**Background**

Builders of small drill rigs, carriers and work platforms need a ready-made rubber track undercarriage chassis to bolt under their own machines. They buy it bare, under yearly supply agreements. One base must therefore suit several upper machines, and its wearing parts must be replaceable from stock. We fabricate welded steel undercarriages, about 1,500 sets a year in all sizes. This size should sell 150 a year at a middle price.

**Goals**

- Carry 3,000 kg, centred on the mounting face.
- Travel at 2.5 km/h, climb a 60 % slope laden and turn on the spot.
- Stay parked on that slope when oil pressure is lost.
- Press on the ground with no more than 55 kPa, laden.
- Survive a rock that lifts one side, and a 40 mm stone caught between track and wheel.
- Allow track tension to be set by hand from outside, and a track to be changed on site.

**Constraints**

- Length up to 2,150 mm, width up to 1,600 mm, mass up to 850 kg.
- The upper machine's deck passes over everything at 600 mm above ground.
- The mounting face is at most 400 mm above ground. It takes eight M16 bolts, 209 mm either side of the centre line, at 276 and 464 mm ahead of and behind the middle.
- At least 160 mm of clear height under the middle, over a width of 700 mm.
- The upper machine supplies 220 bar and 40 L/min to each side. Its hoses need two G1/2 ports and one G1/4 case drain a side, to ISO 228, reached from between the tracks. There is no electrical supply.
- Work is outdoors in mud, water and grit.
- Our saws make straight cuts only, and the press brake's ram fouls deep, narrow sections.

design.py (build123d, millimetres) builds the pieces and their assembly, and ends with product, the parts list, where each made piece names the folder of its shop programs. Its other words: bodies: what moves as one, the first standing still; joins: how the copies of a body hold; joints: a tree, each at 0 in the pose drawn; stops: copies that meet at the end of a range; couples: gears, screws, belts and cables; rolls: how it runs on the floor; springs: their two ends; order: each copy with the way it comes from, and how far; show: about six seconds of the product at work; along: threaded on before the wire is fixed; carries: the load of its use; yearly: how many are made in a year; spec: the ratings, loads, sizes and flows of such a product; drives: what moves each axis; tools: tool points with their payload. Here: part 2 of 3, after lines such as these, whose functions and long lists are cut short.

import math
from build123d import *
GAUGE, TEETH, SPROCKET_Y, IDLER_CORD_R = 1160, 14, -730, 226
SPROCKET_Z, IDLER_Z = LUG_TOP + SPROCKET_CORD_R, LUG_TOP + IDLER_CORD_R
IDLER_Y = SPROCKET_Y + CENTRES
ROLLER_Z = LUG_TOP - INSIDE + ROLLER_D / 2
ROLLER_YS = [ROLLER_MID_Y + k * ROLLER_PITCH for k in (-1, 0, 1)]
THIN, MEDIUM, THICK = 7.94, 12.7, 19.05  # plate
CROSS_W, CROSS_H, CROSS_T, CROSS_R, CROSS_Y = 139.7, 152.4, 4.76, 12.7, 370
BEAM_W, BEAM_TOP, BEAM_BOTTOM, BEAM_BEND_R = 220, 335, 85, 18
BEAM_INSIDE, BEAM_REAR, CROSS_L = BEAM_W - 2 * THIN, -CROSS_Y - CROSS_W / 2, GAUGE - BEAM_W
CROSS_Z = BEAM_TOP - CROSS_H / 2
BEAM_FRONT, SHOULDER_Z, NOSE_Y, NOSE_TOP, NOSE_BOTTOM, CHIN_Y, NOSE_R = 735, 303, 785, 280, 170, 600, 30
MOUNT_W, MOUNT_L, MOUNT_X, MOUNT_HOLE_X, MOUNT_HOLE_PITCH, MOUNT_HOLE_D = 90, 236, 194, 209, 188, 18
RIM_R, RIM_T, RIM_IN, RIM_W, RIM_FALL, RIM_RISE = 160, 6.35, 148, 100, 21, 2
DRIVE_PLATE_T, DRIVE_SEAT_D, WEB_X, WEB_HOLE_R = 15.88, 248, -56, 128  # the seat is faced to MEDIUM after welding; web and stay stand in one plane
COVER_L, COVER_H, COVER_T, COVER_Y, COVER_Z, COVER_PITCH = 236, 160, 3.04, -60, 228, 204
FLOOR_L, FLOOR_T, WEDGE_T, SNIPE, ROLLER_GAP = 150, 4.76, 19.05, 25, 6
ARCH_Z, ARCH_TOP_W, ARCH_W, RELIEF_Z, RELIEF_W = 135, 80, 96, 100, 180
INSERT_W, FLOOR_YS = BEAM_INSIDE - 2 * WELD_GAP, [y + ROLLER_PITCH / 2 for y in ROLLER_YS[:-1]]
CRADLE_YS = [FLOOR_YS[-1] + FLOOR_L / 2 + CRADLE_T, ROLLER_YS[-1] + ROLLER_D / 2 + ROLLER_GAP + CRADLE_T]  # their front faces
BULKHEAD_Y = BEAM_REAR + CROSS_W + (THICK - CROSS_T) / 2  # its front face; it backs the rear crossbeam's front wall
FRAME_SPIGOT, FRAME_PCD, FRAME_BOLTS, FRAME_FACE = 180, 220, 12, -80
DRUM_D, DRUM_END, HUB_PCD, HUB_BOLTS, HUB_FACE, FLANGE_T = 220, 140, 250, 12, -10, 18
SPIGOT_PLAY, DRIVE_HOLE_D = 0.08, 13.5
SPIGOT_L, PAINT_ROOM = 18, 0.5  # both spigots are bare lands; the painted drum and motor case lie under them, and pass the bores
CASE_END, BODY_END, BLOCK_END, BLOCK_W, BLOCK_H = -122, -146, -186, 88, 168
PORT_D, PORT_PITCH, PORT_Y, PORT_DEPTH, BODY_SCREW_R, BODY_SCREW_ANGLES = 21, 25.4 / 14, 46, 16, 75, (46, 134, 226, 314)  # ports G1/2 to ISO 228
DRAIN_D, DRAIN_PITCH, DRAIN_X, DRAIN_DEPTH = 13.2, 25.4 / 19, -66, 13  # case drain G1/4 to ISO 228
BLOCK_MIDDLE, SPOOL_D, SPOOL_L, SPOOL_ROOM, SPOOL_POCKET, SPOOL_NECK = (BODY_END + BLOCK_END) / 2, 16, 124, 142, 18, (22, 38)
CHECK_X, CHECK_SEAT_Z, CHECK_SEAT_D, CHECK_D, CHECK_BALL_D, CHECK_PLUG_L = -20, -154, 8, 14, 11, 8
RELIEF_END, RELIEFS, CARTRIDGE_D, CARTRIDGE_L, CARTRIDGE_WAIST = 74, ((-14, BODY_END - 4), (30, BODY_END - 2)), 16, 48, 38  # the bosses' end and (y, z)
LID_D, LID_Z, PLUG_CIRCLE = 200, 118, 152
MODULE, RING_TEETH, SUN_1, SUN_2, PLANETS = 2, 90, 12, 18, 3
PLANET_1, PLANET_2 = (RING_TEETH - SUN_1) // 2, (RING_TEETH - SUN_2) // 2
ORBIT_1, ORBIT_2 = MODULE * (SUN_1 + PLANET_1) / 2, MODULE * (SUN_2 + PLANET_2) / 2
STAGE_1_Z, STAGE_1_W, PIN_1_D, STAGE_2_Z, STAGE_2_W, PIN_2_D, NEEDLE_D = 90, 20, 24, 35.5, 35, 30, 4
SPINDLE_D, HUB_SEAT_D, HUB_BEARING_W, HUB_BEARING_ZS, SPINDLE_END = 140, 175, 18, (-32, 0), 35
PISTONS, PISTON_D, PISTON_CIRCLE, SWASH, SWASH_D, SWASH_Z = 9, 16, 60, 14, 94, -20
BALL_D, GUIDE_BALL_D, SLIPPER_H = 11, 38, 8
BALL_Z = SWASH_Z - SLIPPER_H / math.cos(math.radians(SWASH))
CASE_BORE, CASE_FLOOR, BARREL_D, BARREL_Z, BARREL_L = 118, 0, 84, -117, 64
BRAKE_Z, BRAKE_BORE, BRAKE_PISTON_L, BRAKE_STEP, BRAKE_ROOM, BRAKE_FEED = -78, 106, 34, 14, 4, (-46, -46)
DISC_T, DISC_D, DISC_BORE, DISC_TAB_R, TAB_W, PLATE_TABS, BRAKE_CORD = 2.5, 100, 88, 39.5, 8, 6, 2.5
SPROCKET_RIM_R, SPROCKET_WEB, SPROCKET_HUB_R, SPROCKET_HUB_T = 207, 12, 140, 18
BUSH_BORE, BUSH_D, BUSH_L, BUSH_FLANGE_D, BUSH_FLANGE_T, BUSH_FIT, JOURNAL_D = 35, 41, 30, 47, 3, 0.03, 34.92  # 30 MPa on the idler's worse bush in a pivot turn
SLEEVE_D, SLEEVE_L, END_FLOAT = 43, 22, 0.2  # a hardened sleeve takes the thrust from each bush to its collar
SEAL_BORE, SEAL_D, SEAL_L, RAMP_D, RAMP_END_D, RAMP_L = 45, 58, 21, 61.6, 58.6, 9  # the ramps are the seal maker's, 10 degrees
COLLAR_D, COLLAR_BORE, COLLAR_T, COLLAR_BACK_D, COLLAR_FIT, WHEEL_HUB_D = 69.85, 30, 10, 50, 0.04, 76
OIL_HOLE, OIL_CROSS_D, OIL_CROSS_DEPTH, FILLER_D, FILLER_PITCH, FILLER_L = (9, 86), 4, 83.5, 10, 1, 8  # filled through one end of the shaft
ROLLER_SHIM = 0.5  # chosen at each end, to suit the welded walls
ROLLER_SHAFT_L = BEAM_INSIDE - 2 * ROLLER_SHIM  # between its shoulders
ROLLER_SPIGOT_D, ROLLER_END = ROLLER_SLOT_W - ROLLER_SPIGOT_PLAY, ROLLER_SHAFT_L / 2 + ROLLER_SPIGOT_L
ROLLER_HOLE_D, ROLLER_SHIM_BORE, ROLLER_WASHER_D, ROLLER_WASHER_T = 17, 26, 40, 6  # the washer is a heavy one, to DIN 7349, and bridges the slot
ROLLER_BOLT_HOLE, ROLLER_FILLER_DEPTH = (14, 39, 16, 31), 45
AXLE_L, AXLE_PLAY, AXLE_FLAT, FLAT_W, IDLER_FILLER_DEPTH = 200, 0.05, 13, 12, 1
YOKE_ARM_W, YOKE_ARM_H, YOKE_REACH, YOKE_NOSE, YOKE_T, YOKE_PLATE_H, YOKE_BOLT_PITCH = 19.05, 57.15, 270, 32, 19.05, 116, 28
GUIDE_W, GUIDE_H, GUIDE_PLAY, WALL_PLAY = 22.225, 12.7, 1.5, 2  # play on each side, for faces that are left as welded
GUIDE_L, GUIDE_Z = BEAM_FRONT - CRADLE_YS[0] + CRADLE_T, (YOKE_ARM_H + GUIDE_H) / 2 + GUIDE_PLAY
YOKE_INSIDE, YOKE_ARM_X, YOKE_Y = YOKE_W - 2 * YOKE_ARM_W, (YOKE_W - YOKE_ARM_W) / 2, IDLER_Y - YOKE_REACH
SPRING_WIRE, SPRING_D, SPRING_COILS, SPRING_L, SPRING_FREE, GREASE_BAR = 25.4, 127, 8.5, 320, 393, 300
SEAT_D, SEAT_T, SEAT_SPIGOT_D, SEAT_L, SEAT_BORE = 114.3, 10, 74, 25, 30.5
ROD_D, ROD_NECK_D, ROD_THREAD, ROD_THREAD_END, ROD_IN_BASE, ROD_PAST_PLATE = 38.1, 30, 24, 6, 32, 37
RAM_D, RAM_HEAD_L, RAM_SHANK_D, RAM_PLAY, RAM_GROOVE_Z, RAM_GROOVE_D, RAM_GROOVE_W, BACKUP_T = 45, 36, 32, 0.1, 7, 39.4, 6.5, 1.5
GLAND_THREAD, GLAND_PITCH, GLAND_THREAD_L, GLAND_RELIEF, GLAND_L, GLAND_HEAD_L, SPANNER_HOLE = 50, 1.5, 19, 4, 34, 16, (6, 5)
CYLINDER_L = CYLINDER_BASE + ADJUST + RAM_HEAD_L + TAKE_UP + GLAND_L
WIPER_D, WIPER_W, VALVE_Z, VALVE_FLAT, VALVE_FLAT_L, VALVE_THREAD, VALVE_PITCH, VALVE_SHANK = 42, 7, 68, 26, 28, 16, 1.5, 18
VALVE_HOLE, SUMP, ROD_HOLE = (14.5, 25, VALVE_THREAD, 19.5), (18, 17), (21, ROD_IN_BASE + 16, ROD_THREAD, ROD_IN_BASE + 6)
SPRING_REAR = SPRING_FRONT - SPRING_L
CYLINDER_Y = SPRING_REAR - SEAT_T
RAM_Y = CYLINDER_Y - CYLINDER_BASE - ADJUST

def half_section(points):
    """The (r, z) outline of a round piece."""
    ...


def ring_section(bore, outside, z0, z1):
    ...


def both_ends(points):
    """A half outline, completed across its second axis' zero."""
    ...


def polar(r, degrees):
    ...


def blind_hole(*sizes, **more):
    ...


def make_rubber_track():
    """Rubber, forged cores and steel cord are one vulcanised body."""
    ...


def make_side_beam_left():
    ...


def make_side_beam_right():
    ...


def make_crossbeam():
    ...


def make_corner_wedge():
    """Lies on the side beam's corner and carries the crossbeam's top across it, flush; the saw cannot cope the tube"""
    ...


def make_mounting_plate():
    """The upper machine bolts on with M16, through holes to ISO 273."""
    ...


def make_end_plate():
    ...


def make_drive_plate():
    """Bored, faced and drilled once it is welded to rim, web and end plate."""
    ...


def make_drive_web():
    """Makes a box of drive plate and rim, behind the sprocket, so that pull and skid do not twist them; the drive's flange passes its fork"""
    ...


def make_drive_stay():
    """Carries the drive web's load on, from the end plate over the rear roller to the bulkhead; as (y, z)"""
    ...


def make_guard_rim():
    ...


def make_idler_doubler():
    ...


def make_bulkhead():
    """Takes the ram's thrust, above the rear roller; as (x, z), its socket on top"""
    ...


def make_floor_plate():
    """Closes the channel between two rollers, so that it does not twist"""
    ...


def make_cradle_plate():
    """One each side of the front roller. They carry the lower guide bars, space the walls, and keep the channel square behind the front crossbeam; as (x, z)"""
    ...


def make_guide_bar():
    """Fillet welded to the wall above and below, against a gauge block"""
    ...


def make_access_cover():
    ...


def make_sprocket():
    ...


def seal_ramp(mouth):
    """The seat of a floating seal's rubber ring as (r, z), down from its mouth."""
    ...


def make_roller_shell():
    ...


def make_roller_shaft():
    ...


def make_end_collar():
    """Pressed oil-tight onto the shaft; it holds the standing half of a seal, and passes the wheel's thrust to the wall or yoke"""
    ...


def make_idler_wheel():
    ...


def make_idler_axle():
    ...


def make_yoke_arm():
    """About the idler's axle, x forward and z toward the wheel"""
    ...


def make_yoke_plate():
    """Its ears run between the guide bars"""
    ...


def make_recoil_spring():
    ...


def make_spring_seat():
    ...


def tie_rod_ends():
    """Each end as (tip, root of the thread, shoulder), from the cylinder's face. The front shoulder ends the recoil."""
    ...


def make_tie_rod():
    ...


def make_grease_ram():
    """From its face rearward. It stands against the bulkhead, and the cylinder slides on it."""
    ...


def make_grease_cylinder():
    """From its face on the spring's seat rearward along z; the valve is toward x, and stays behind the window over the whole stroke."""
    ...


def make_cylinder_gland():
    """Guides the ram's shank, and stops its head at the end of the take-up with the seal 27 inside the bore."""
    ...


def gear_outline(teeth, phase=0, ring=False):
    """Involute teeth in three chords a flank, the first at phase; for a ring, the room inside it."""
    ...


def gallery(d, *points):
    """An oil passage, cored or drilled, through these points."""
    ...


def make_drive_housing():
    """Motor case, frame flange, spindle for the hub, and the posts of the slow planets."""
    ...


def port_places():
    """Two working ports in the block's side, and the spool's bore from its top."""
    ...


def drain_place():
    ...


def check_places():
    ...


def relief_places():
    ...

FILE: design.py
def oil_galleries():
    """What joins ports, spool, valves, motor and brake inside the valve body."""
    motor, middle, level, end = PISTON_CIRCLE / 2, BLOCK_MIDDLE, CASE_END - 12, SPOOL_ROOM / 2 - 3
    (y1, z1), (y2, z2), nose, waist = *RELIEFS, RELIEF_END - CARTRIDGE_L, RELIEF_END - CARTRIDGE_WAIST
    ways = gallery(19, (0, 7 - SPOOL_NECK[0], middle), (0, SPOOL_NECK[0] - 7, middle))  # the brake's groove, under the middle land
    for way in (-1, 1):
        for y in (PORT_Y, motor):  # grooves round the spool
            ways += gallery(22, (0, way * y - 6.5, middle), (0, way * y + 6.5, middle))
        ways += gallery(CHECK_SEAT_D, (CHECK_X, way * PORT_Y, middle), (CHECK_X, way * PORT_Y, CHECK_SEAT_Z)) + gallery(CHECK_D, (CHECK_X, way * PORT_Y, CHECK_SEAT_Z), (CHECK_X, way * PORT_Y, CASE_END))
        ways += gallery(9, (CHECK_X, way * PORT_Y, level - 7), (0, way * motor, level - 7))  # from the check valve to the motor
        ways += gallery(2, (-13, way * PORT_Y, middle), (-13, way * end, middle), (0, way * end, middle))  # pilot, to the spool's end
    ways += gallery(7, (nose, y1, z1), (nose - 8, y1, z1), (0, -motor, z1)) + gallery(7, (waist, y1, z1), (waist, y1 + 16, middle), (waist - 14, motor, middle), (0, motor, middle))
    ways += gallery(7, (nose, y2, z2), (0, motor, z2)) + gallery(7, (waist, y2, z2), (waist, y2 - 14, level), (waist, 6 - motor, level), (0, -motor, level))
    ways += gallery(4, (0, 0, middle), (-26, 0, z1), (*BRAKE_FEED, level), (*BRAKE_FEED, CASE_END))
    return ways + gallery(1, (-26, 0, z1), (DRAIN_X + 18, 0, z1))  # the brake bleeds to the case, and closes


def make_valve_body():
    """Closes the motor. Oil from either port lifts its check ball and reaches the motor; through the pilot it shifts the spool 9, which opens the other side's return and feeds the brake.
    Without pressure the spool shuts both returns, and a relief valve each way passes shocks from one side of the motor to the other."""
    with BuildPart() as body:
        revolve(half_section([(0, BODY_END), (84, BODY_END), (87, BODY_END + 3), (87, CASE_END), (17.5, CASE_END), (17.5, CASE_END - 8), (13, CASE_END - 8), (13, CASE_END - 10), (0, CASE_END - 10)]), Axis.Z)
        with BuildSketch(Plane.XY.offset(BODY_END)) as block:
            Rectangle(BLOCK_W, BLOCK_H)
            chamfer(block.vertices(), 14)
            fillet(block.vertices(), 8)
        extrude(amount=BLOCK_END - BODY_END)
        fillet(body.faces().sort_by(Axis.Z)[0].edges(), 4)
        with BuildSketch(Plane.YZ):  # relief valves
            with Locations(RELIEFS[0]):
                RectangleRounded(34, 34, 5)
            with Locations(RELIEFS[1]):
                Circle(14)
        extrude(amount=RELIEF_END)
        with Locations(relief_places()):
            Cylinder(CARTRIDGE_D / 2, 2 * CARTRIDGE_L, mode=Mode.SUBTRACT)
        with BuildSketch(Plane(drain_place())):
            Circle(19)
        extrude(amount=DRAIN_X)
        with Locations(drain_place()):
            add(blind_hole(8, 20, DRAIN_D, DRAIN_DEPTH), mode=Mode.SUBTRACT)
        with Locations((DRAIN_X + 18, 0, CASE_END)):
            add(blind_hole(6, CASE_END - BLOCK_MIDDLE - 2), mode=Mode.SUBTRACT)
        with Locations(port_places()):
            add([blind_hole(PORT_D, PORT_DEPTH), blind_hole(12, BLOCK_W / 2)], mode=Mode.SUBTRACT)
        with Locations(port_places()[-1]):
            add(blind_hole(SPOOL_D, (BLOCK_H + SPOOL_ROOM) / 2, point=179), mode=Mode.SUBTRACT)
        with Locations([Pos(0, way * PISTON_CIRCLE / 2, CASE_END) for way in (-1, 1)]):
            add(blind_hole(12, CASE_END - BLOCK_MIDDLE), mode=Mode.SUBTRACT)
        with Locations([Pos(*polar(BODY_SCREW_R, angle), BODY_END) * Rot(X=180) for angle in BODY_SCREW_ANGLES]):
            CounterBoreHole(4.5, 7.5, 8)
        with Locations((BARREL_D / 2 - 4, 0, CASE_END)):  # clocks the valve plate
            Cylinder(2, 6)
        for way in oil_galleries():
            add(way, mode=Mode.SUBTRACT)
        with BuildSketch(Plane.XY.offset(BLOCK_END)):  # the sunk plug of a drilling
            with Locations((31, 0)):
                Circle(5)
                Circle(4, mode=Mode.SUBTRACT)
                RegularPolygon(2, 6, major_radius=False)
        extrude(amount=2, mode=Mode.SUBTRACT)
    return body.part


def make_spool():
    r, end, (inner, outer) = SPOOL_D / 2 - 0.02, SPOOL_L / 2, SPOOL_NECK
    with BuildPart() as spool:
        revolve(half_section(both_ends([(0, end - SPOOL_POCKET), (5.2, end - SPOOL_POCKET), (5.2, end), (r, end), (r, outer), (5, outer), (5, inner), (r, inner)])), Axis.Z)
    return spool.part


def make_check_ball():
    with BuildPart() as ball:
        Sphere(CHECK_BALL_D / 2)
    return ball.part


def make_relief_valve():
    """A cartridge set to RELIEF_BAR, down from its head: in at the nose, out at the waist. Its poppet and spring are left off"""
    r, near, far = CARTRIDGE_D / 2, 5 - CARTRIDGE_WAIST, -5 - CARTRIDGE_WAIST
    with BuildPart() as valve:
        revolve(half_section([(0, far), (3.5, far), (3.5, -CARTRIDGE_L), (r, -CARTRIDGE_L), (r, far), (r - 2, far), (r - 2, near), (r, near), (r, -1), (r - 1, 0), (0, 0)]), Axis.Z)
        with BuildSketch():
            RegularPolygon(4, 6, major_radius=False)
        extrude(amount=-6, mode=Mode.SUBTRACT)
    return valve.part


def make_port_plug(d=PORT_D, length=13, key=10):
    """A socket plug, down from its seat."""
    r = d / 2
    with BuildPart() as plug:
        revolve(half_section([(0, -length), (r, -length), (r, 0), (r + 2.5, 0), (r + 2.5, 2), (r + 1.5, 3), (0, 3)]), Axis.Z)
        with BuildSketch(Plane.XY.offset(3)):
            RegularPolygon(key / 2, 6, major_radius=False)
        extrude(amount=-8, mode=Mode.SUBTRACT)
    return plug.part


def make_name_plate():
    with BuildPart() as plate:
        with BuildSketch():
            RectangleRounded(30, 72, 3)
        extrude(amount=1)
        with BuildSketch(Plane.XY.offset(1)):  # the heads of its rivets
            with GridLocations(22, 64, 2, 2):
                Circle(2)
        extrude(amount=1, taper=40)
    return plate.part


def make_valve_plate():
    with BuildPart() as plate:
        with BuildSketch():
            Circle(BARREL_D / 2)
            Circle(17.5, mode=Mode.SUBTRACT)
            with Locations((BARREL_D / 2 - 4, 0)):
                Circle(2, mode=Mode.SUBTRACT)
            for start in (30, 210):
                SlotArc(CenterArc((0, 0), PISTON_CIRCLE / 2, start, 120, mode=Mode.PRIVATE), 8, mode=Mode.SUBTRACT)
        extrude(amount=BARREL_Z - CASE_END - 0.05)
    return plate.part


def spline():
    with BuildSketch() as section:
        Circle(13)
        with PolarLocations(13, 6):
            Rectangle(5, 6)
    return section.sketch


def make_motor_shaft():
    """With the barrel's spline, the ball that guides the slippers' retainer, and the first sun."""
    with BuildPart() as shaft:
        revolve(half_section([(0, CASE_END - 8), (8.5, CASE_END - 8), (8.5, CASE_END + 2), (11, CASE_END + 2), (11, BARREL_Z), (13, BARREL_Z), (13, BARREL_Z + BARREL_L), (16, BARREL_Z + BARREL_L),
                              (16, 2), (12.5, 2), (12.5, SPINDLE_END - 2), (8, SPINDLE_END - 2), (8, LID_Z - 0.5), (0, LID_Z - 0.5)]), Axis.Z)
        extrude(Pos(Z=BARREL_Z + BARREL_L) * spline(), amount=-30)
        with Locations((0, 0, BALL_Z)):
            Sphere(GUIDE_BALL_D / 2)
        extrude(Pos(Z=STAGE_1_Z) * gear_outline(SUN_1), amount=STAGE_1_W)
    return shaft.part


def make_motor_barrel():
    with BuildPart() as barrel:
        revolve(ring_section(0, BARREL_D, 0, BARREL_L), Axis.Z)
        extrude(spline(), amount=BARREL_L, mode=Mode.SUBTRACT)
        with Locations((0, 0, BARREL_L)), PolarLocations(PISTON_CIRCLE / 2, PISTONS):
            CounterBoreHole(4, PISTON_D / 2, BARREL_L - 6)
        with BuildSketch(Plane.XY.offset(BARREL_L)):  # keyways for the brake's discs
            with PolarLocations(BARREL_D / 2, PISTONS, 180 / PISTONS):
                Rectangle(BARREL_D - 2 * DISC_TAB_R + 0.4, TAB_W)
        extrude(amount=BRAKE_Z - BARREL_Z - BARREL_L, mode=Mode.SUBTRACT)
    return barrel.part


def ball_places():
    """The pistons' balls lie in a plane parallel to the swashplate."""
    return [(x, y, BALL_Z - x * math.tan(math.radians(SWASH))) for x, y in (polar(PISTON_CIRCLE / 2, k * 360 / PISTONS) for k in range(PISTONS))]


def make_motor_piston():
    """Down from the middle of its ball."""
    with BuildPart() as piston:
        revolve(half_section([(4.5, -62), (PISTON_D / 2, -62), (PISTON_D / 2, -12), (3, -8), (3, 0), (0, 0), (0, -18), (4.5, -18)]), Axis.Z)
        Sphere(BALL_D / 2)
    return piston.part


def swash_plane():
    return Plane.XY.offset(SWASH_Z).rotated((0, SWASH, 0))


def make_swashplate():
    with BuildPart() as plate:
        revolve(ring_section(44, SWASH_D, SWASH_Z - 20, CASE_FLOOR), Axis.Z)
        split(bisect_by=swash_plane())
    return plate.part


def make_slipper_ring():
    """The nine slippers and their retainer as one ring"""
    with BuildPart() as ring:
        with BuildSketch(swash_plane().offset(-SLIPPER_H - 3)):
            with Locations((SLIPPER_H * math.tan(math.radians(SWASH)), 0)):
                Circle(PISTON_CIRCLE / 2 + 11)
        extrude(amount=SLIPPER_H + 2.95)
        with Locations(ball_places()):
            Sphere(BALL_D / 2 + 0.02, mode=Mode.SUBTRACT)
        with Locations((0, 0, BALL_Z)):
            Sphere(GUIDE_BALL_D / 2 + 0.02, mode=Mode.SUBTRACT)
            Cylinder(17, GUIDE_BALL_D, mode=Mode.SUBTRACT)
    return ring.part


def brake_seals():
    """The piston's two lands, as diameter and the height of the O-ring."""
    return (CASE_BORE, -BRAKE_STEP - 6), (BRAKE_BORE, -5)


def make_brake_piston():
    """Down from the face that presses the plates; oil between its two O-rings pushes it down, off them."""
    big, small, bore = CASE_BORE / 2 - 0.03, BRAKE_BORE / 2 - 0.03, DISC_BORE / 2
    with BuildPart() as piston:
        revolve(half_section([(bore, -BRAKE_PISTON_L), (big, -BRAKE_PISTON_L), (big, -BRAKE_STEP), (small, -BRAKE_STEP), (small, 0), (bore, 0)]), Axis.Z)
        for d, z in brake_seals():
            revolve(ring_section(d - 4, d, z - 1.7, z + 1.7), Axis.Z, mode=Mode.SUBTRACT)
    return piston.part


def make_brake_plate():
    """Its tabs stand in the housing."""
    with BuildPart() as plate:
        with BuildSketch():
            Circle(DISC_D / 2)
            with PolarLocations(DISC_D / 2, PLATE_TABS):
                Rectangle(5, TAB_W - 0.2)
            Circle(DISC_BORE / 2, mode=Mode.SUBTRACT)
        extrude(amount=DISC_T)
    return plate.part


def make_brake_disc():
    """Its tabs turn with the barrel."""
    with BuildPart() as disc:
        with BuildSketch():
            Circle(DISC_D / 2)
            Circle(BARREL_D / 2 + 0.2, mode=Mode.SUBTRACT)
            with PolarLocations(BARREL_D / 2, PISTONS, 180 / PISTONS):
                Rectangle(BARREL_D - 2 * DISC_TAB_R, TAB_W - 0.2)
        extrude(amount=DISC_T)
    return disc.part


def make_brake_spring():
    """Two disc springs, back to back."""
    gap = BRAKE_Z - BRAKE_PISTON_L - CASE_END
    with BuildPart() as spring:
        revolve(half_section(both_ends([(47, 0.01), (CASE_BORE / 2, gap / 2 - 2), (CASE_BORE / 2, gap / 2), (CASE_BORE / 2 - 2, gap / 2), (44, 1.5)])), Axis.Z)
    return spring.part


def make_ring(bore, outside, width):
    with BuildPart() as ring:
        revolve(ring_section(bore, outside, 0, width), Axis.Z)
    return ring.part


def make_drive_hub():
    """The turning drum: sprocket flange, bearing seats and the ring gear of both stages."""
    r, seat, lid, back = (DRUM_D - SPIGOT_PLAY) / 2, HUB_SEAT_D / 2, LID_D / 2, HUB_FACE - FLANGE_T
    step, drum, land = HUB_BEARING_ZS[0] + HUB_BEARING_W, r - PAINT_ROOM, HUB_FACE + SPIGOT_L
    with BuildPart() as hub:
        revolve(half_section([(96, -47), (104, -47), (108, back), (HUB_PCD / 2 + 13, back), (HUB_PCD / 2 + 13, HUB_FACE), (r, HUB_FACE), (r, land), (drum, land + 1), (drum, DRUM_END - 3), (drum - 3, DRUM_END), (lid, DRUM_END),
                              (lid, LID_Z + 16), (lid + 2, LID_Z + 16), (lid + 2, LID_Z + 13), (lid, LID_Z + 13), (lid, LID_Z), (seat, LID_Z), (seat, HUB_BEARING_ZS[1]), (seat - 5, HUB_BEARING_ZS[1]), (seat - 5, step), (seat, step), (seat, -37), (96, -37)]), Axis.Z)
        extrude(Pos(Z=SPINDLE_END - 2) * gear_outline(RING_TEETH, ring=True), amount=LID_Z - SPINDLE_END + 2, mode=Mode.SUBTRACT)
        with PolarLocations(HUB_PCD / 2, HUB_BOLTS):
            Hole(6)
    return hub.part


def make_gearbox_cover():
    r, top = LID_D / 2, DRUM_END - LID_Z - 1
    with BuildPart() as cover:
        revolve(half_section([(0, 0), (14, 0), (20, 6), (86, 6), (92, 0), (r, 0), (r, 4.5), (r - 3, 4.5), (r - 3, 8.5), (r, 8.5), (r, 13), (r - 4, 13), (r - 4, top - 1), (r - 5, top), (0, top)]), Axis.Z)
        with Locations((0, 0, top)):
            with PolarLocations(PLUG_CIRCLE / 2, 2):  # fill and drain
                CounterBoreHole(PORT_D / 2, 14.5, 3)
            Hole(7, 2)
    return cover.part


def make_face_seal():
    """One lapped iron ring with its rubber ring, back from the sealing face."""
    with BuildPart() as seal:
        revolve(half_section([(84, 0.6), (89, 0.02), (94, 0.02), (94, 2), (89, 2), (89, 3.5), (94, 3.5), (96, 5.5), (96, 8.5), (94, 10), (84, 10)]), Axis.Z)
    return seal.part


def make_planet(teeth, pin, width, phase):
    with BuildPart() as planet:
        extrude(gear_outline(teeth, phase), amount=width)
        Hole(pin / 2 + NEEDLE_D)
    return planet.part


def make_first_carrier():
    """Carries the fast planets between two cheeks, and ends in the second sun."""
    neck = STAGE_2_Z + STAGE_2_W + 0.5
    with BuildPart() as carrier:
        extrude(Pos(Z=STAGE_2_Z) * gear_outline(SUN_2, 180 / SUN_2), amount=STAGE_2_W + 0.5)
        revolve(ring_section(0, 41, neck, neck + 9), Axis.Z)
        revolve(ring_section(0, 2 * ORBIT_1 + PIN_1_D + 12, neck + 9, STAGE_1_Z - 0.5), Axis.Z)
        revolve(ring_section(36, 2 * ORBIT_1 + PIN_1_D + 12, STAGE_1_Z + STAGE_1_W + 0.5, STAGE_1_Z + STAGE_1_W + 5), Axis.Z)
        with BuildSketch(Plane.XY.offset(STAGE_1_Z - 1)):
            with PolarLocations(ORBIT_1, PLANETS):
                Circle(PIN_1_D / 2)
        extrude(amount=STAGE_1_W + 2)
        Hole(8.5)
    return carrier.part


def make_post_plate():
    with BuildPart() as plate:
        with BuildSketch():
            Circle(ORBIT_2 + PIN_2_D / 2 + 6)
            Circle(20.6, mode=Mode.SUBTRACT)
        extrude(amount=8.5)
    return plate.part


# ---------------------------------------------------------------- standard parts

def ball_sizes(bore, outside):
    """The radii of the balls' circle and of a ball."""
    return (bore + outside) / 4, 0.145 * (outside - bore)


def make_inner_ring(bore, outside, width):
    circle, ball = ball_sizes(bore, outside)
    with BuildPart() as ring:
        revolve(ring_section(bore, 2 * circle - 1.3 * ball, 0, width), Axis.Z)
        with Locations((0, 0, width / 2)):
            Torus(circle, ball + 0.03, mode=Mode.SUBTRACT)
    return ring.part


def make_outer_ring(bore, outside, width):
    """With its shields; the balls and their cage are one ring"""
    circle, ball = ball_sizes(bore, outside)
    with BuildPart() as ring:
        revolve(ring_section(2 * circle + 1.3 * ball, outside, 0, width), Axis.Z)
        with Locations((0, 0, width / 2)):
            Torus(circle, ball)
        for z in (0.4, width - 1.2):
            revolve(ring_section(2 * circle - 1.3 * ball + 0.1, outside - 1, z, z + 0.8), Axis.Z)
    return ring.part


def make_wheel_bush():
    """Down from its flange's face; its oil grooves are left off"""
    r, big, flange = BUSH_BORE / 2, BUSH_D / 2, BUSH_FLANGE_D / 2
    with BuildPart() as bush:
        revolve(half_section([(r + 0.5, 0), (r, -0.5), (r, -BUSH_L), (big - 0.5, -BUSH_L), (big, 1.5 - BUSH_L), (big, -BUSH_FLANGE_T), (flange, -BUSH_FLANGE_T), (flange, 0)]), Axis.Z)
    return bush.part


def make_wheel_seal():
    """One lapped iron ring with its rubber ring as it lies on the ramp, down from the sealing face."""
    r, face, mouth = SEAL_BORE / 2, SEAL_D / 2, RAMP_L - SEAL_L / 2
    _, (r0, z0), (r1, z1) = seal_ramp(mouth)
    on_ramp = lambda z: (r0 + (r1 - r0) * (z - z0) / (z1 - z0), z)
    with BuildPart() as seal:
        revolve(half_section([(r, -0.5), (face - 2, -0.02), (face, -0.02), (face, -2), (face - 3, -2), (face - 3, -3), (face, -3), on_ramp(-4), on_ramp(-8), (face - 1.5, -9), (r, -9)]), Axis.Z)
    return seal.part


def make_filler_plug():
    """Its taper is left off"""
    with BuildPart() as plug:
        revolve(ring_section(0, FILLER_D, -FILLER_L, 0), Axis.Z)
        with BuildSketch():
            RegularPolygon(2.5, 6, major_radius=False)
        extrude(amount=-4, mode=Mode.SUBTRACT)
    return plug.part


def make_backup_ring():
    with BuildPart() as ring:
        revolve(ring_section(RAM_GROOVE_D, RAM_D - RAM_PLAY / 2, 0, BACKUP_T), Axis.Z, 359)
    return ring.part

def make_lip_seal(bore, outside, width):
    """Its closed side is on top."""
    r, big = bore / 2, outside / 2
    with BuildPart() as seal:
        revolve(half_section([(r, 1), (r + 2, 1), (r + 2, width - 2), (big - 2, width - 2), (big - 2, 0), (big, 0), (big, width), (r + 0.8, width), (r + 0.8, 3), (r, 2)]), Axis.Z)
    return seal.part


def make_o_ring(bore, cord):
    with BuildPart() as ring:
        Torus((bore + cord) / 2, cord / 2)
    return ring.part


def make_cap_screw(d, length):
    head, key = {8: (13, 6), 10: (16, 8), 12: (18, 10), 16: (24, 14)}[d]
    with BuildPart() as screw:
        revolve(half_section([(0, -length), (d / 2 - 0.6, -length), (d / 2, 0.6 - length), (d / 2, 0), (head / 2, 0), (head / 2, 0.9 * d), (head / 2 - 0.09 * d, d), (0, d)]), Axis.Z)
        with BuildSketch(Plane.XY.offset(d)):
            RegularPolygon(key / 2, 6, major_radius=False)
        extrude(amount=-0.55 * d, mode=Mode.SUBTRACT)
    return screw.part


def make_cover_bolt():
    with BuildPart() as bolt:
        with BuildSketch():
            RegularPolygon(6.5, 6, major_radius=False)
        extrude(amount=5.3)
        revolve(half_section([(0, -12), (3.4, -12), (4, -11.4), (4, 0), (0, 0)]), Axis.Z)
    return bolt.part


def make_set_screw():
    with BuildPart() as screw:
        revolve(half_section([(0, -16), (4.4, -16), (5, -15.4), (5, 0), (0, 0)]), Axis.Z)
        with BuildSketch():
            RegularPolygon(2.5, 6, major_radius=False)
        extrude(amount=-6.2, mode=Mode.SUBTRACT)
    return screw.part


def make_lock_nut():
    with BuildPart() as nut:
        with BuildSketch():
            RegularPolygon(18, 6, major_radius=False)
        extrude(amount=21.5)
        revolve(half_section([(0, 21.5), (16.9, 21.5), (16.9, 26), (14.4, 28.7), (0, 28.7)]), Axis.Z)
        Hole(ROD_THREAD / 2)
    return nut.part


def make_grease_valve():
    with BuildPart() as valve:
        with BuildSketch():
            RegularPolygon(9.5, 6, major_radius=False)
        extrude(amount=30)
        revolve(half_section([(0, -VALVE_SHANK), (VALVE_THREAD / 2, -VALVE_SHANK), (VALVE_THREAD / 2, 0), (11, 0), (11, 3), (5, 3), (5, 35), (2.2, 37), (3.25, 40), (2, 43), (0, 43)]), Axis.Z)
        Hole(1)
    return valve.part


# ---------------------------------------------------------------- places

SIDES = {"left": -1, "right": 1}
UPRIGHT = Plane((0, 0, 0), (0, 1, 0), (1, 0, 0)).location  # x forward, y up, z to the right
ACROSS = Plane((0, 0, 0), (1, 0, 0), (0, -1, 0)).location  # x to the right, y up, z to the rear


def beams(y=0, z=0, out=0):
    """One place on each side, left first."""
    return [Pos(side * (GAUGE / 2 + out), y, z) for side in SIDES.values()]


def axles(y, z, out=0):
    """The same with z outboard and y up."""
    return [place * Rot(Z=90 - 90 * side) * UPRIGHT for place, side in zip(beams(y, z, out), SIDES.values())]


def tensioners(y):
    """On the tensioners' axes, z forward and x outboard."""
    return [place * Plane((0, 0, 0), (side, 0, 0), (0, 1, 0)).location for place, side in zip(beams(y, IDLER_Z), SIDES.values())]


def each(places, *within):
    return [place * local for place in places for local in within]


def ends(places, z):
    """At both ends of each axle, facing away from its middle."""
    return each(places, Pos(Z=z), Rot(Y=180) * Pos(Z=z))


def around(r, count, z, start=0):
    return [Rot(Z=start + k * 360 / count) * Pos(r, 0, z) for k in range(count)]


def in_drives(z):
    """The right drive is rolled half a turn, so that the ports of both face forward."""
    left, right = axles(SPROCKET_Y, SPROCKET_Z, z)
    return [left, right * Rot(Z=180)]


def at(places, piece):
    return [place * piece for place in places]


FLIP = Rot(X=180)
DRIVES, IDLERS = in_drives(0), axles(IDLER_Y, IDLER_Z)
ROLLERS = [axles(y, ROLLER_Z)[k] for k in (0, 1) for y in ROLLER_YS]
COVERS = axles(COVER_Y, COVER_Z, BEAM_W / 2)
YOKE_ARMS = each(beams(IDLER_Y, IDLER_Z), Pos(-YOKE_ARM_X) * UPRIGHT, Pos(YOKE_ARM_X) * UPRIGHT * FLIP)
CYLINDERS, RAMS = each(tensioners(CYLINDER_Y), FLIP), each(tensioners(RAM_Y), FLIP)
VALVES = each(CYLINDERS, Pos(VALVE_FLAT, 0, VALVE_Z) * Rot(Y=90))
AXLES = each(beams(IDLER_Y, IDLER_Z), UPRIGHT)
COLLAR_BACKS = ends(ROLLERS, ROLLER_SHAFT_L / 2) + ends(IDLERS, YOKE_INSIDE / 2)
SEAL_FACES, CHECKS = each(COLLAR_BACKS, Pos(Z=-COLLAR_T - SEAL_L / 2)), each(DRIVES, *check_places())
CHECK_BALL_Z = CHECK_SEAT_Z + math.sqrt(CHECK_BALL_D**2 - CHECK_SEAT_D**2) / 2
CHECK_SPRING_Z = CHECK_BALL_Z + math.sqrt(CHECK_BALL_D**2 - 7**2) / 2
FAST_PLANETS, SLOW_PLANETS = each(DRIVES, *around(ORBIT_1, PLANETS, STAGE_1_Z)), each(DRIVES, *around(ORBIT_2, PLANETS, STAGE_2_Z, 90))
HUB_BEARING, FRONT_BEARING, REAR_BEARING = (SPINDLE_D, HUB_SEAT_D, HUB_BEARING_W), (25, 52, 15), (17, 35, 10)

if __name__ == "__main__":
    assembly = Compound(children=[
        beams()[0] * make_side_beam_left(),  # Side beam left-1
        beams()[1] * make_side_beam_right(),  # Side beam right-1
        *at([Pos(0, way * CROSS_Y, CROSS_Z) for way in (-1, 1)], make_crossbeam()),  # Crossbeam
        *at([Pos(side * CROSS_L / 2, way * CROSS_Y, BEAM_TOP - WEDGE_T / 2) * Rot(Z=90 - 90 * side) for way in (-1, 1) for side in (-1, 1)], make_corner_wedge()),  # Corner wedge
        *at([Pos(side * MOUNT_X, way * CROSS_Y, BEAM_TOP) * Rot(Z=90 - 90 * side) for way in (-1, 1) for side in (-1, 1)], make_mounting_plate()),  # Mounting plate
        *at([place * Rot(Z=90 - 90 * side) * ACROSS for place, side in zip(beams(BEAM_REAR - MEDIUM / 2), SIDES.values())], make_end_plate()),  # End plate
        *at(each(beams(SPROCKET_Y, SPROCKET_Z, FRAME_FACE - MEDIUM / 2), UPRIGHT), make_drive_plate()),  # Drive plate
        *at(each(beams(SPROCKET_Y, SPROCKET_Z, RIM_W / 2 - RIM_IN), UPRIGHT), make_guard_rim()),  # Guard rim
        *at(each(beams(SPROCKET_Y, SPROCKET_Z, WEB_X), UPRIGHT), make_drive_web()),  # Drive web
        *at(each(beams(out=WEB_X), UPRIGHT), make_drive_stay()),  # Drive stay
        *at(beams(0, BEAM_TOP), make_idler_doubler()),  # Idler doubler
        *at(each(beams(BULKHEAD_Y), Rot(Z=180) * ACROSS), make_bulkhead()),  # Bulkhead
        *at([beams(y, ARCH_Z)[k] for k in (0, 1) for y in FLOOR_YS], make_floor_plate()),  # Floor plate
        *at([beams(y)[k] * ACROSS for k in (0, 1) for y in CRADLE_YS], make_cradle_plate()),  # Cradle plate
        *at(each(beams(BEAM_FRONT - GUIDE_L / 2, IDLER_Z), *[Pos(way * (BEAM_INSIDE - GUIDE_W) / 2, 0, z) for z in (GUIDE_Z, -GUIDE_Z) for way in (1, -1)]), make_guide_bar()),  # Guide bar
        *at(COVERS, make_access_cover()),  # Access cover
        *at(each(COVERS, *around(COVER_PITCH / 2, 2, COVER_T)), make_cover_bolt()),  # Cover bolt
        *at(beams(), make_rubber_track()),  # Rubber track
        *at(DRIVES, make_sprocket()),  # Sprocket
        *at(each(DRIVES, *around(HUB_PCD / 2, HUB_BOLTS, HUB_FACE + SPROCKET_HUB_T)), make_cap_screw(12, 35)),  # Sprocket screw
        *at(each(each(DRIVES, *around(FRAME_PCD / 2, FRAME_BOLTS, FRAME_FACE - MEDIUM, 90)), FLIP), make_cap_screw(12, 30)),  # Drive screw
        *at(DRIVES, make_drive_housing()),  # Drive housing
        *at(DRIVES, make_valve_body()),  # Valve body
        *at(each(in_drives(BLOCK_MIDDLE), Rot(X=90)), make_spool()),  # Counterbalance spool
        *at(ends(each(in_drives(BLOCK_MIDDLE), Rot(X=90)), SPOOL_L / 2 - SPOOL_POCKET), make_ring(7, 10, (SPOOL_ROOM - SPOOL_L) / 2 + SPOOL_POCKET)),  # Spool spring
        *at(each(CHECKS, Pos(Z=CHECK_BALL_Z)), make_check_ball()),  # Check ball
        *at(each(CHECKS, Pos(Z=CHECK_SPRING_Z)), make_ring(7, 8.4, CASE_END - CHECK_PLUG_L - CHECK_SPRING_Z)),  # Check spring
        *at(each(CHECKS, Pos(Z=CASE_END - CHECK_PLUG_L)), make_ring(0, CHECK_D, CHECK_PLUG_L)),  # Check plug
        *at(each(DRIVES, *relief_places()), make_relief_valve()),  # Relief valve
        *at(each(DRIVES, *port_places()), make_port_plug()),  # Port plug
        *at(each(DRIVES, drain_place()), make_port_plug(DRAIN_D, 10, 6)),  # Drain plug
        *at(each(in_drives(BODY_END + 8), *(Pos(*polar(BODY_SCREW_R, angle)) * FLIP for angle in BODY_SCREW_ANGLES)), make_cap_screw(8, 30)),  # Valve body screw
        *at(each(in_drives(BLOCK_END), Pos(-24) * FLIP), make_name_plate()),  # Name plate
        *at(in_drives(CASE_END), make_valve_plate()),  # Valve plate
        *at(DRIVES, make_swashplate()),  # Swashplate
        *at(DRIVES, make_slipper_ring()),  # Slipper ring
        *at(in_drives(BRAKE_Z), make_brake_piston()),  # Brake piston
        *at(in_drives(BRAKE_Z + brake_seals()[0][1]), make_o_ring(CASE_BORE - 4, BRAKE_CORD)),  # Large brake seal
        *at(in_drives(BRAKE_Z + brake_seals()[1][1]), make_o_ring(BRAKE_BORE - 4, BRAKE_CORD)),  # Small brake seal
        *at(in_drives((BRAKE_Z - BRAKE_PISTON_L + CASE_END) / 2), make_brake_spring()),  # Brake spring
        *at(each(DRIVES, *(Pos(Z=BRAKE_Z + k * DISC_T) for k in (0, 2, 4))), make_brake_plate()),  # Brake plate
        *at(each(DRIVES, *(Pos(Z=BRAKE_Z + k * DISC_T) for k in (1, 3))), make_brake_disc()),  # Brake disc
        *at(DRIVES, make_motor_shaft()),  # Motor shaft
        *at(in_drives(BARREL_Z), make_motor_barrel()),  # Motor barrel
        *at(each(DRIVES, *map(Pos, ball_places())), make_motor_piston()),  # Motor piston
        *at(in_drives(2), make_inner_ring(*FRONT_BEARING)),  # Motor front inner ring
        *at(in_drives(2), make_outer_ring(*FRONT_BEARING)),  # Motor front outer ring
        *at(in_drives(CASE_END - 8), make_inner_ring(*REAR_BEARING)),  # Motor rear inner ring
        *at(in_drives(CASE_END - 8), make_outer_ring(*REAR_BEARING)),  # Motor rear outer ring
        *at(in_drives(20), make_lip_seal(25, 42, 7)),  # Motor shaft seal
        *at(each(DRIVES, *(Pos(Z=z) for z in HUB_BEARING_ZS)), make_inner_ring(*HUB_BEARING)),  # Hub inner ring
        *at(each(DRIVES, *(Pos(Z=z) for z in HUB_BEARING_ZS)), make_outer_ring(*HUB_BEARING)),  # Hub outer ring
        *at(in_drives(HUB_BEARING_ZS[0] + HUB_BEARING_W), make_ring(SPINDLE_D, SPINDLE_D + 10, HUB_BEARING_ZS[1] - HUB_BEARING_ZS[0] - HUB_BEARING_W)),  # Hub spacer
        *at(in_drives(HUB_BEARING_ZS[1] + HUB_BEARING_W), make_ring(SPINDLE_D, SPINDLE_D + 10, 13)),  # Hub nut
        *at(each(in_drives(-47.5), FLIP), make_face_seal()),  # Fixed face seal
        *at(in_drives(-47.5), make_face_seal()),  # Turning face seal
        *at(DRIVES, make_drive_hub()),  # Drive hub
        *at(in_drives(LID_Z), make_gearbox_cover()),  # Gearbox cover
        *at(in_drives(LID_Z + 6.5), make_o_ring(LID_D - 6.3, 3.5)),  # Cover seal
        *at(in_drives(LID_Z + 13), make_ring(LID_D - 7, LID_D + 4, 3)),  # Cover ring
        *at(each(DRIVES, *around(PLUG_CIRCLE / 2, 2, DRUM_END - 4)), make_port_plug()),  # Oil plug
        *at(DRIVES, make_first_carrier()),  # First carrier
        *at(in_drives(SPINDLE_END + STAGE_2_W + 1), make_post_plate()),  # Post plate
        *at(FAST_PLANETS, make_planet(PLANET_1, PIN_1_D, STAGE_1_W, 0)),  # Fast planet
        *at(FAST_PLANETS, make_ring(PIN_1_D + 0.06, PIN_1_D + 2 * NEEDLE_D, STAGE_1_W)),  # Fast needle cage
        *at(SLOW_PLANETS, make_planet(PLANET_2, PIN_2_D, STAGE_2_W, 180 / PLANET_2)),  # Slow planet
        *at(SLOW_PLANETS, make_ring(PIN_2_D + 0.06, PIN_2_D + 2 * NEEDLE_D, STAGE_2_W)),  # Slow needle cage
        *at(ROLLERS, make_roller_shell()),  # Roller shell
        *at(ROLLERS, make_roller_shaft()),  # Roller shaft
        *at(ends(ROLLERS, ROLLER_SHAFT_L / 2), make_ring(ROLLER_SHIM_BORE, COLLAR_BACK_D, ROLLER_SHIM)),  # Roller shim
        *at(ends(ROLLERS, BEAM_W / 2), make_ring(ROLLER_HOLE_D, ROLLER_WASHER_D, ROLLER_WASHER_T)),  # Roller washer
        *at(ends(ROLLERS, BEAM_W / 2 + ROLLER_WASHER_T), make_cap_screw(16, 35)),  # Roller screw
        *at(IDLERS, make_idler_wheel()),  # Idler wheel
        *at(AXLES, make_idler_axle()),  # Idler axle
        *at(each(COLLAR_BACKS, Pos(Z=-COLLAR_T - SLEEVE_L - END_FLOAT)), make_wheel_bush()),  # Wheel bush
        *at(each(COLLAR_BACKS, Pos(Z=-COLLAR_T - SLEEVE_L)), make_ring(BUSH_BORE, SLEEVE_D, SLEEVE_L)),  # Thrust sleeve
        *at(SEAL_FACES, make_wheel_seal()),  # Turning wheel seal
        *at(each(SEAL_FACES, FLIP), make_wheel_seal()),  # Fixed wheel seal
        *at(each(COLLAR_BACKS, FLIP), make_end_collar()),  # End collar
        *at(each(ROLLERS, Pos(Z=ROLLER_END - ROLLER_FILLER_DEPTH)) + each(AXLES, Pos(Z=AXLE_L / 2 - IDLER_FILLER_DEPTH)), make_filler_plug()),  # Filler plug
        *at(YOKE_ARMS, make_yoke_arm()),  # Yoke arm
        *at(each(YOKE_ARMS, Pos(AXLE_FLAT + 16) * Rot(Y=90)), make_set_screw()),  # Axle set screw
        *at(each(beams(YOKE_Y, IDLER_Z), ACROSS), make_yoke_plate()),  # Yoke plate
        *at(each(YOKE_ARMS, *(Pos(-YOKE_REACH - YOKE_T, way * YOKE_BOLT_PITCH / 2) * Rot(Y=-90) for way in (-1, 1))), make_cap_screw(10, 35)),  # Yoke screw
        *at(tensioners(SPRING_REAR), make_recoil_spring()),  # Recoil spring
        *at(each(tensioners(SPRING_REAR), Pos(Z=-SEAT_T), Pos(Z=SPRING_L + SEAT_T) * FLIP), make_spring_seat()),  # Spring seat
        *at(tensioners(CYLINDER_Y), make_tie_rod()),  # Tie rod
        *at(tensioners(YOKE_Y), make_ring(25, 44, 4)),  # Rod washer
        *at(tensioners(YOKE_Y + 4), make_lock_nut()),  # Rod nut
        *at(RAMS, make_grease_ram()),  # Grease ram
        *at(each(RAMS, Pos(Z=RAM_GROOVE_Z + (RAM_GROOVE_W - BACKUP_T) / 2)), make_o_ring(39, 3.5)),  # Ram seal
        *at(each(RAMS, Pos(Z=RAM_GROOVE_Z + RAM_GROOVE_W - BACKUP_T)), make_backup_ring()),  # Ram back-up ring
        *at(CYLINDERS, make_grease_cylinder()),  # Grease cylinder
        *at(each(CYLINDERS, Pos(Z=CYLINDER_L)), make_cylinder_gland()),  # Cylinder gland
        *at(each(CYLINDERS, Pos(Z=CYLINDER_L + GLAND_HEAD_L) * FLIP), make_lip_seal(RAM_SHANK_D, WIPER_D, WIPER_W)),  # Ram wiper
        *at(VALVES, make_ring(16.2, 22, 1.5)),  # Valve washer
        *at(each(VALVES, Pos(Z=1.5)), make_grease_valve()),  # Grease valve
    ])


# ---------------------------------------------------------------- product

BLACK, RED = "#0d0e12 paint", "#8f2a18 paint"
TRAVEL_DRIVE = "travel drive: axial piston motor 27 cm3 220 bar with brake and planetary gearbox 50:1"


def made(name, material, finish, **more):
    return {name: {"folder": name.lower().replace(" ", "_"), "material": material, "finish": finish, **more}}


def bought(name, sold_as, finish, **more):
    return {name: {"bought": sold_as, "finish": finish, **more}}


def thread(d, pitch, start, end, male=False):
    return {"male": male, "d": d, "pitch": pitch, "from": list(start), "to": list(end)}


def thread_at(place, d, pitch, depth, male=False):
    """A thread from a place down its z."""
    return thread(d, pitch, place.position, (place * Pos(Z=-depth)).position, male)


# The drive's parts: copies in one drive, the body that carries them, finish, grams
DRIVE_PARTS = {
    "Drive housing": (1, "frame", RED, 15700), "Valve body": (1, "frame", RED, 7500), "Valve body screw": (4, "frame", RED, 19), "Spool spring": (2, "frame", "steel", 6),
    "Counterbalance spool": (1, "frame", "steel", 130), "Check ball": (2, "frame", "steel", 5), "Check spring": (2, "frame", "steel", 1), "Check plug": (2, "frame", "steel", 10),
    "Relief valve": (2, "frame", RED, 65), "Large brake seal": (1, "frame", "black rubber", 2), "Small brake seal": (1, "frame", "black rubber", 2),
    "Port plug": (3, "frame", RED, 40), "Drain plug": (1, "frame", RED, 14), "Name plate": (1, "frame", "aluminium", 6), "Valve plate": (1, "frame", "bronze", 140),
    "Swashplate": (1, "frame", "steel", 900), "Slipper ring": (1, "rotor", "bronze", 300), "Brake piston": (1, "frame", "steel", 900),
    "Brake spring": (1, "frame", "blackened steel", 90), "Brake plate": (3, "frame", "steel", 37), "Motor front outer ring": (1, "frame", "steel", 90),
    "Motor rear outer ring": (1, "frame", "steel", 28), "Motor shaft seal": (1, "frame", "black rubber", 12), "Hub inner ring": (2, "frame", "steel", 350),
    "Hub spacer": (1, "frame", "steel", 250), "Hub nut": (1, "frame", "steel", 230), "Fixed face seal": (1, "frame", "cast iron", 330), "Post plate": (1, "frame", "steel", 1050),
    "Motor shaft": (1, "rotor", "steel", 950), "Motor barrel": (1, "rotor", "steel", 1600), "Motor piston": (PISTONS, "rotor", "steel", 65),
    "Brake disc": (2, "rotor", "bronze", 50), "Motor front inner ring": (1, "rotor", "steel", 40), "Motor rear inner ring": (1, "rotor", "steel", 12),
    "First carrier": (1, "carrier", "steel", 2000),
    "Drive hub": (1, "sprocket", RED, 18400), "Gearbox cover": (1, "sprocket", RED, 3400), "Cover seal": (1, "sprocket", "black rubber", 8),
    "Cover ring": (1, "sprocket", "blackened steel", 80), "Oil plug": (2, "sprocket", "zinc steel", 40), "Hub outer ring": (2, "sprocket", "steel", 600),
    "Turning face seal": (1, "sprocket", "cast iron", 330),
    "Fast planet": (PLANETS, "fast planet", "steel", 610), "Fast needle cage": (PLANETS, "fast planet", "steel", 40),
    "Slow planet": (PLANETS, "slow planet", "steel", 760), "Slow needle cage": (PLANETS, "slow planet", "steel", 85),
}

# Fits, threads, clamped faces and guide faces are masked from the paint. The cap screws are class 10.9, and their washers hardened.
# Every screw and the cylinder's threads go in with threadlocker, which the joins leave out
pieces = {
    **made("Side beam left", "structural steel S355", BLACK, threads=[thread(8, 1.25, (-BEAM_W / 2, COVER_Y + way * COVER_PITCH / 2, COVER_Z), (-BEAM_INSIDE / 2, COVER_Y + way * COVER_PITCH / 2, COVER_Z)) for way in (-1, 1)]),
    **made("Side beam right", "structural steel S355", BLACK, threads=[thread(8, 1.25, (BEAM_W / 2, COVER_Y + way * COVER_PITCH / 2, COVER_Z), (BEAM_INSIDE / 2, COVER_Y + way * COVER_PITCH / 2, COVER_Z)) for way in (-1, 1)]),
    **made("Crossbeam", "structural steel S355", BLACK),
    **made("Mounting plate", "structural steel S355", BLACK),
    **made("End plate", "structural steel S355", BLACK),
    **made("Drive plate", "structural steel S355", BLACK),
    **made("Guard rim", "structural steel S355", BLACK),
    **made("Drive web", "structural steel S355", BLACK),
    **made("Drive stay", "structural steel S355", BLACK),
    **made("Idler doubler", "structural steel S355", BLACK),
    **made("Bulkhead", "structural steel S355", BLACK),
    **made("Floor plate", "structural steel S355", BLACK),
    **made("Cradle plate", "structural steel S355", BLACK),
    **made("Corner wedge", "structural steel S355", BLACK),
    **made("Guide bar", "structural steel S355", BLACK),
    **made("Access cover", "mild steel S235", BLACK),
    **made("Sprocket", "alloy steel 42CrMo4", BLACK),
    **made("Roller shell", "alloy steel 42CrMo4", BLACK),
    **made("Roller shaft", "alloy steel 42CrMo4", "blackened steel"),
    **made("End collar", "steel C45", BLACK),
    **made("Idler wheel", "alloy steel 42CrMo4", BLACK),
    **made("Idler axle", "alloy steel 42CrMo4", "blackened steel"),
    **made("Yoke arm", "structural steel S355", BLACK),
    **made("Yoke plate", "structural steel S355", BLACK),
    **made("Recoil spring", "spring steel", BLACK),
    **made("Spring seat", "steel C45", BLACK),
    **made("Tie rod", "steel C45", "zinc steel", threads=[thread(ROD_THREAD, 3, (0, 0, tip), (0, 0, root + math.copysign(ROD_THREAD_END, tip)), male=True) for tip, root, _ in tie_rod_ends()]),
    **made("Grease ram", "steel C45", "chrome"),
    **made("Grease cylinder", "steel C45", BLACK, threads=[thread(ROD_THREAD, 3, (0, 0, 0), (0, 0, ROD_HOLE[3])), thread_at(Pos(Z=CYLINDER_L), GLAND_THREAD, GLAND_PITCH, GLAND_THREAD_L + 1)]),
    **made("Cylinder gland", "steel C45", "zinc steel", threads=[thread(GLAND_THREAD, GLAND_PITCH, (0, 0, -GLAND_THREAD_L), (0, 0, -GLAND_RELIEF), male=True)]),
    **bought("Rubber track", "rubber track 280 x 106 x 40 with forged cores and steel cord", "#474b56 rubber", material="rubber NR", grams=100000),
    **{name: {"bought": TRAVEL_DRIVE, "finish": finish, "grams": grams} for name, (_, _, finish, grams) in DRIVE_PARTS.items()},
    **bought("Wheel bush", "flanged bronze bush 35x41x30, flange 47x3, with oil grooves", "bronze", material="phosphor bronze", grams=105),
    **bought("Thrust sleeve", "hardened ring IR 35x43x22", "steel", material="bearing steel 100Cr6", grams=85),
    **bought("Turning wheel seal", "floating face seal 45x58x21", "cast iron", grams=45),
    **bought("Fixed wheel seal", "floating face seal 45x58x21", "cast iron", grams=45),
    **bought("Filler plug", "taper plug DIN 906 M10x1", "zinc steel", grams=4, threads=[thread_at(Pos(), FILLER_D, FILLER_PITCH, FILLER_L, male=True)]),
    **bought("Ram seal", "ORING 39x3.5", "black rubber", material="rubber NBR"),  # 90 Shore, squeezed 20%
    **bought("Ram back-up ring", "split back-up ring 39.4x45x1.5", "white plastic", material="PTFE", flexible=True, grams=1),
    **bought("Ram wiper", "wiper seal 32x42x7", "black rubber", material="TPU", grams=8),  # its lip faces outward: it sheds mud, and lets out the air behind the ram's head
    **bought("Grease valve", "track adjuster grease valve M16x1.5", "zinc steel", grams=90, threads=[thread(VALVE_THREAD, VALVE_PITCH, (0, 0, 0), (0, 0, -VALVE_SHANK), male=True)]),
    **bought("Valve washer", "copper sealing washer DIN 7603 16x22x1.5", "copper", material="copper", grams=2),
    **bought("Roller screw", "ISO4762 M16x35", "blackened steel"),  # tightened to 200 N m, with the spigots home in their slots
    **bought("Roller shim", "steel shim washer 26x50x0.5", "steel", material="spring steel", grams=6),
    **bought("Roller washer", "heavy washer DIN 7349 17x40x6, hardened 300 HV", "blackened steel", material="steel C45", grams=48),
    **bought("Sprocket screw", "ISO4762 M12x35", "blackened steel"),
    **bought("Drive screw", "ISO4762 M12x30", "blackened steel"),
    **bought("Yoke screw", "ISO4762 M10x35", "blackened steel"),
    **bought("Axle set screw", "ISO4026 M10x16", "blackened steel"),
    **bought("Cover bolt", "ISO4017 M8x12", "blackened steel"),
    **bought("Rod nut", "ISO7040 M24", "zinc steel"),
    **bought("Rod washer", "ISO7089 M24", "zinc steel"),
}
NUT_Z = HUB_BEARING_ZS[1] + HUB_BEARING_W
for name, threads in {
    "Drive housing": [*(thread_at(place, 12, 1.75, -FLANGE_T) for place in around(FRAME_PCD / 2, FRAME_BOLTS, FRAME_FACE, 90)), thread_at(Pos(Z=SPINDLE_END), SPINDLE_D, 1.5, SPINDLE_END - NUT_Z, male=True),
                      *(thread_at(Pos(*polar(BODY_SCREW_R, angle), CASE_END), 8, 1.25, -18) for angle in BODY_SCREW_ANGLES)],
    "Drive hub": [thread_at(place, 12, 1.75, FLANGE_T) for place in around(HUB_PCD / 2, HUB_BOLTS, HUB_FACE)],
    "Valve body": [*(thread_at(place, PORT_D, PORT_PITCH, PORT_DEPTH) for place in port_places()), thread_at(drain_place(), DRAIN_D, DRAIN_PITCH, DRAIN_DEPTH),
                   *(thread_at(place, CARTRIDGE_D, 1.5, 20) for place in relief_places())],
    "Relief valve": [thread_at(Pos(Z=-1), CARTRIDGE_D, 1.5, 16, male=True)],
    "Drain plug": [thread_at(Pos(), DRAIN_D, DRAIN_PITCH, 10, male=True)],
    "Gearbox cover": [thread_at(place, PORT_D, PORT_PITCH, 12) for place in around(PLUG_CIRCLE / 2, 2, DRUM_END - LID_Z - 4)],
    "Port plug": [thread_at(Pos(), PORT_D, PORT_PITCH, 13, male=True)],
    "Oil plug": [thread_at(Pos(), PORT_D, PORT_PITCH, 13, male=True)],
    "Valve body screw": [thread_at(Pos(), 8, 1.25, 30, male=True)],
    "Hub nut": [thread_at(Pos(), SPINDLE_D, 1.5, -13)],
}.items():
    pieces[name]["threads"] = threads
for name in ("Cover seal", "Motor shaft seal", "Large brake seal", "Small brake seal"):
    pieces[name]["material"] = "rubber NBR"

def share(name, k, count=1):
    """The copies of a piece that belong to the k-th of its groups of count."""
    return [f"{name}-{k * count + n + 1}" for n in range(count)]


def put(copies, way=None, travel=0, **more):
    return {"put": copies, **({"from": list(way), "travel": travel} if way else {}), **more}


bodies, joins, joints, stops, couples, springs, drives, side_frames, fitting = {"frame": []}, [], [], [], [], [], [], [], []
UP, DOWN, FORWARD, REARWARD = (0, 0, 1), (0, 0, -1), (0, 1, 0), (0, -1, 0)


def hinge(name, on, place):
    """Positive turns roll it forward."""
    joints.append({"name": name, "type": "hinge", "on": on, "moves": name, "at": list(place.position), "axis": [-1, 0, 0]})


def wheel(k, shell, shaft, side, filled_from):
    """A roller or an idler: what turns, what stands, and the steps that build it. It is filled with oil before the plug goes in."""
    bushes, sleeves, turning, fixed, collars = (share(part, k, 2) for part in ("Wheel bush", "Thrust sleeve", "Turning wheel seal", "Fixed wheel seal", "End collar"))
    joins.extend([[part, shell, "press"] for part in bushes + turning] + [[collar, shaft, "press"] for collar in collars] + [[*pair, "press"] for pair in zip(fixed, collars)])
    ways, plug = ((side, 0, 0), (-side, 0, 0)), share("Filler plug", k)
    steps = [put([shell]), *(put([bush], way, 50) for bush, way in zip(bushes, ways)), put([shaft], ways[0], 220)]
    for end, way in enumerate(ways):
        steps += [put([sleeves[end]], way, 70), put([turning[end], fixed[end]], way, 70), put([collars[end]], way, 50)]
    return [shell, *bushes, *turning], [shaft, *sleeves, *fixed, *collars, *plug], [*steps, put(plug, filled_from, 70)]
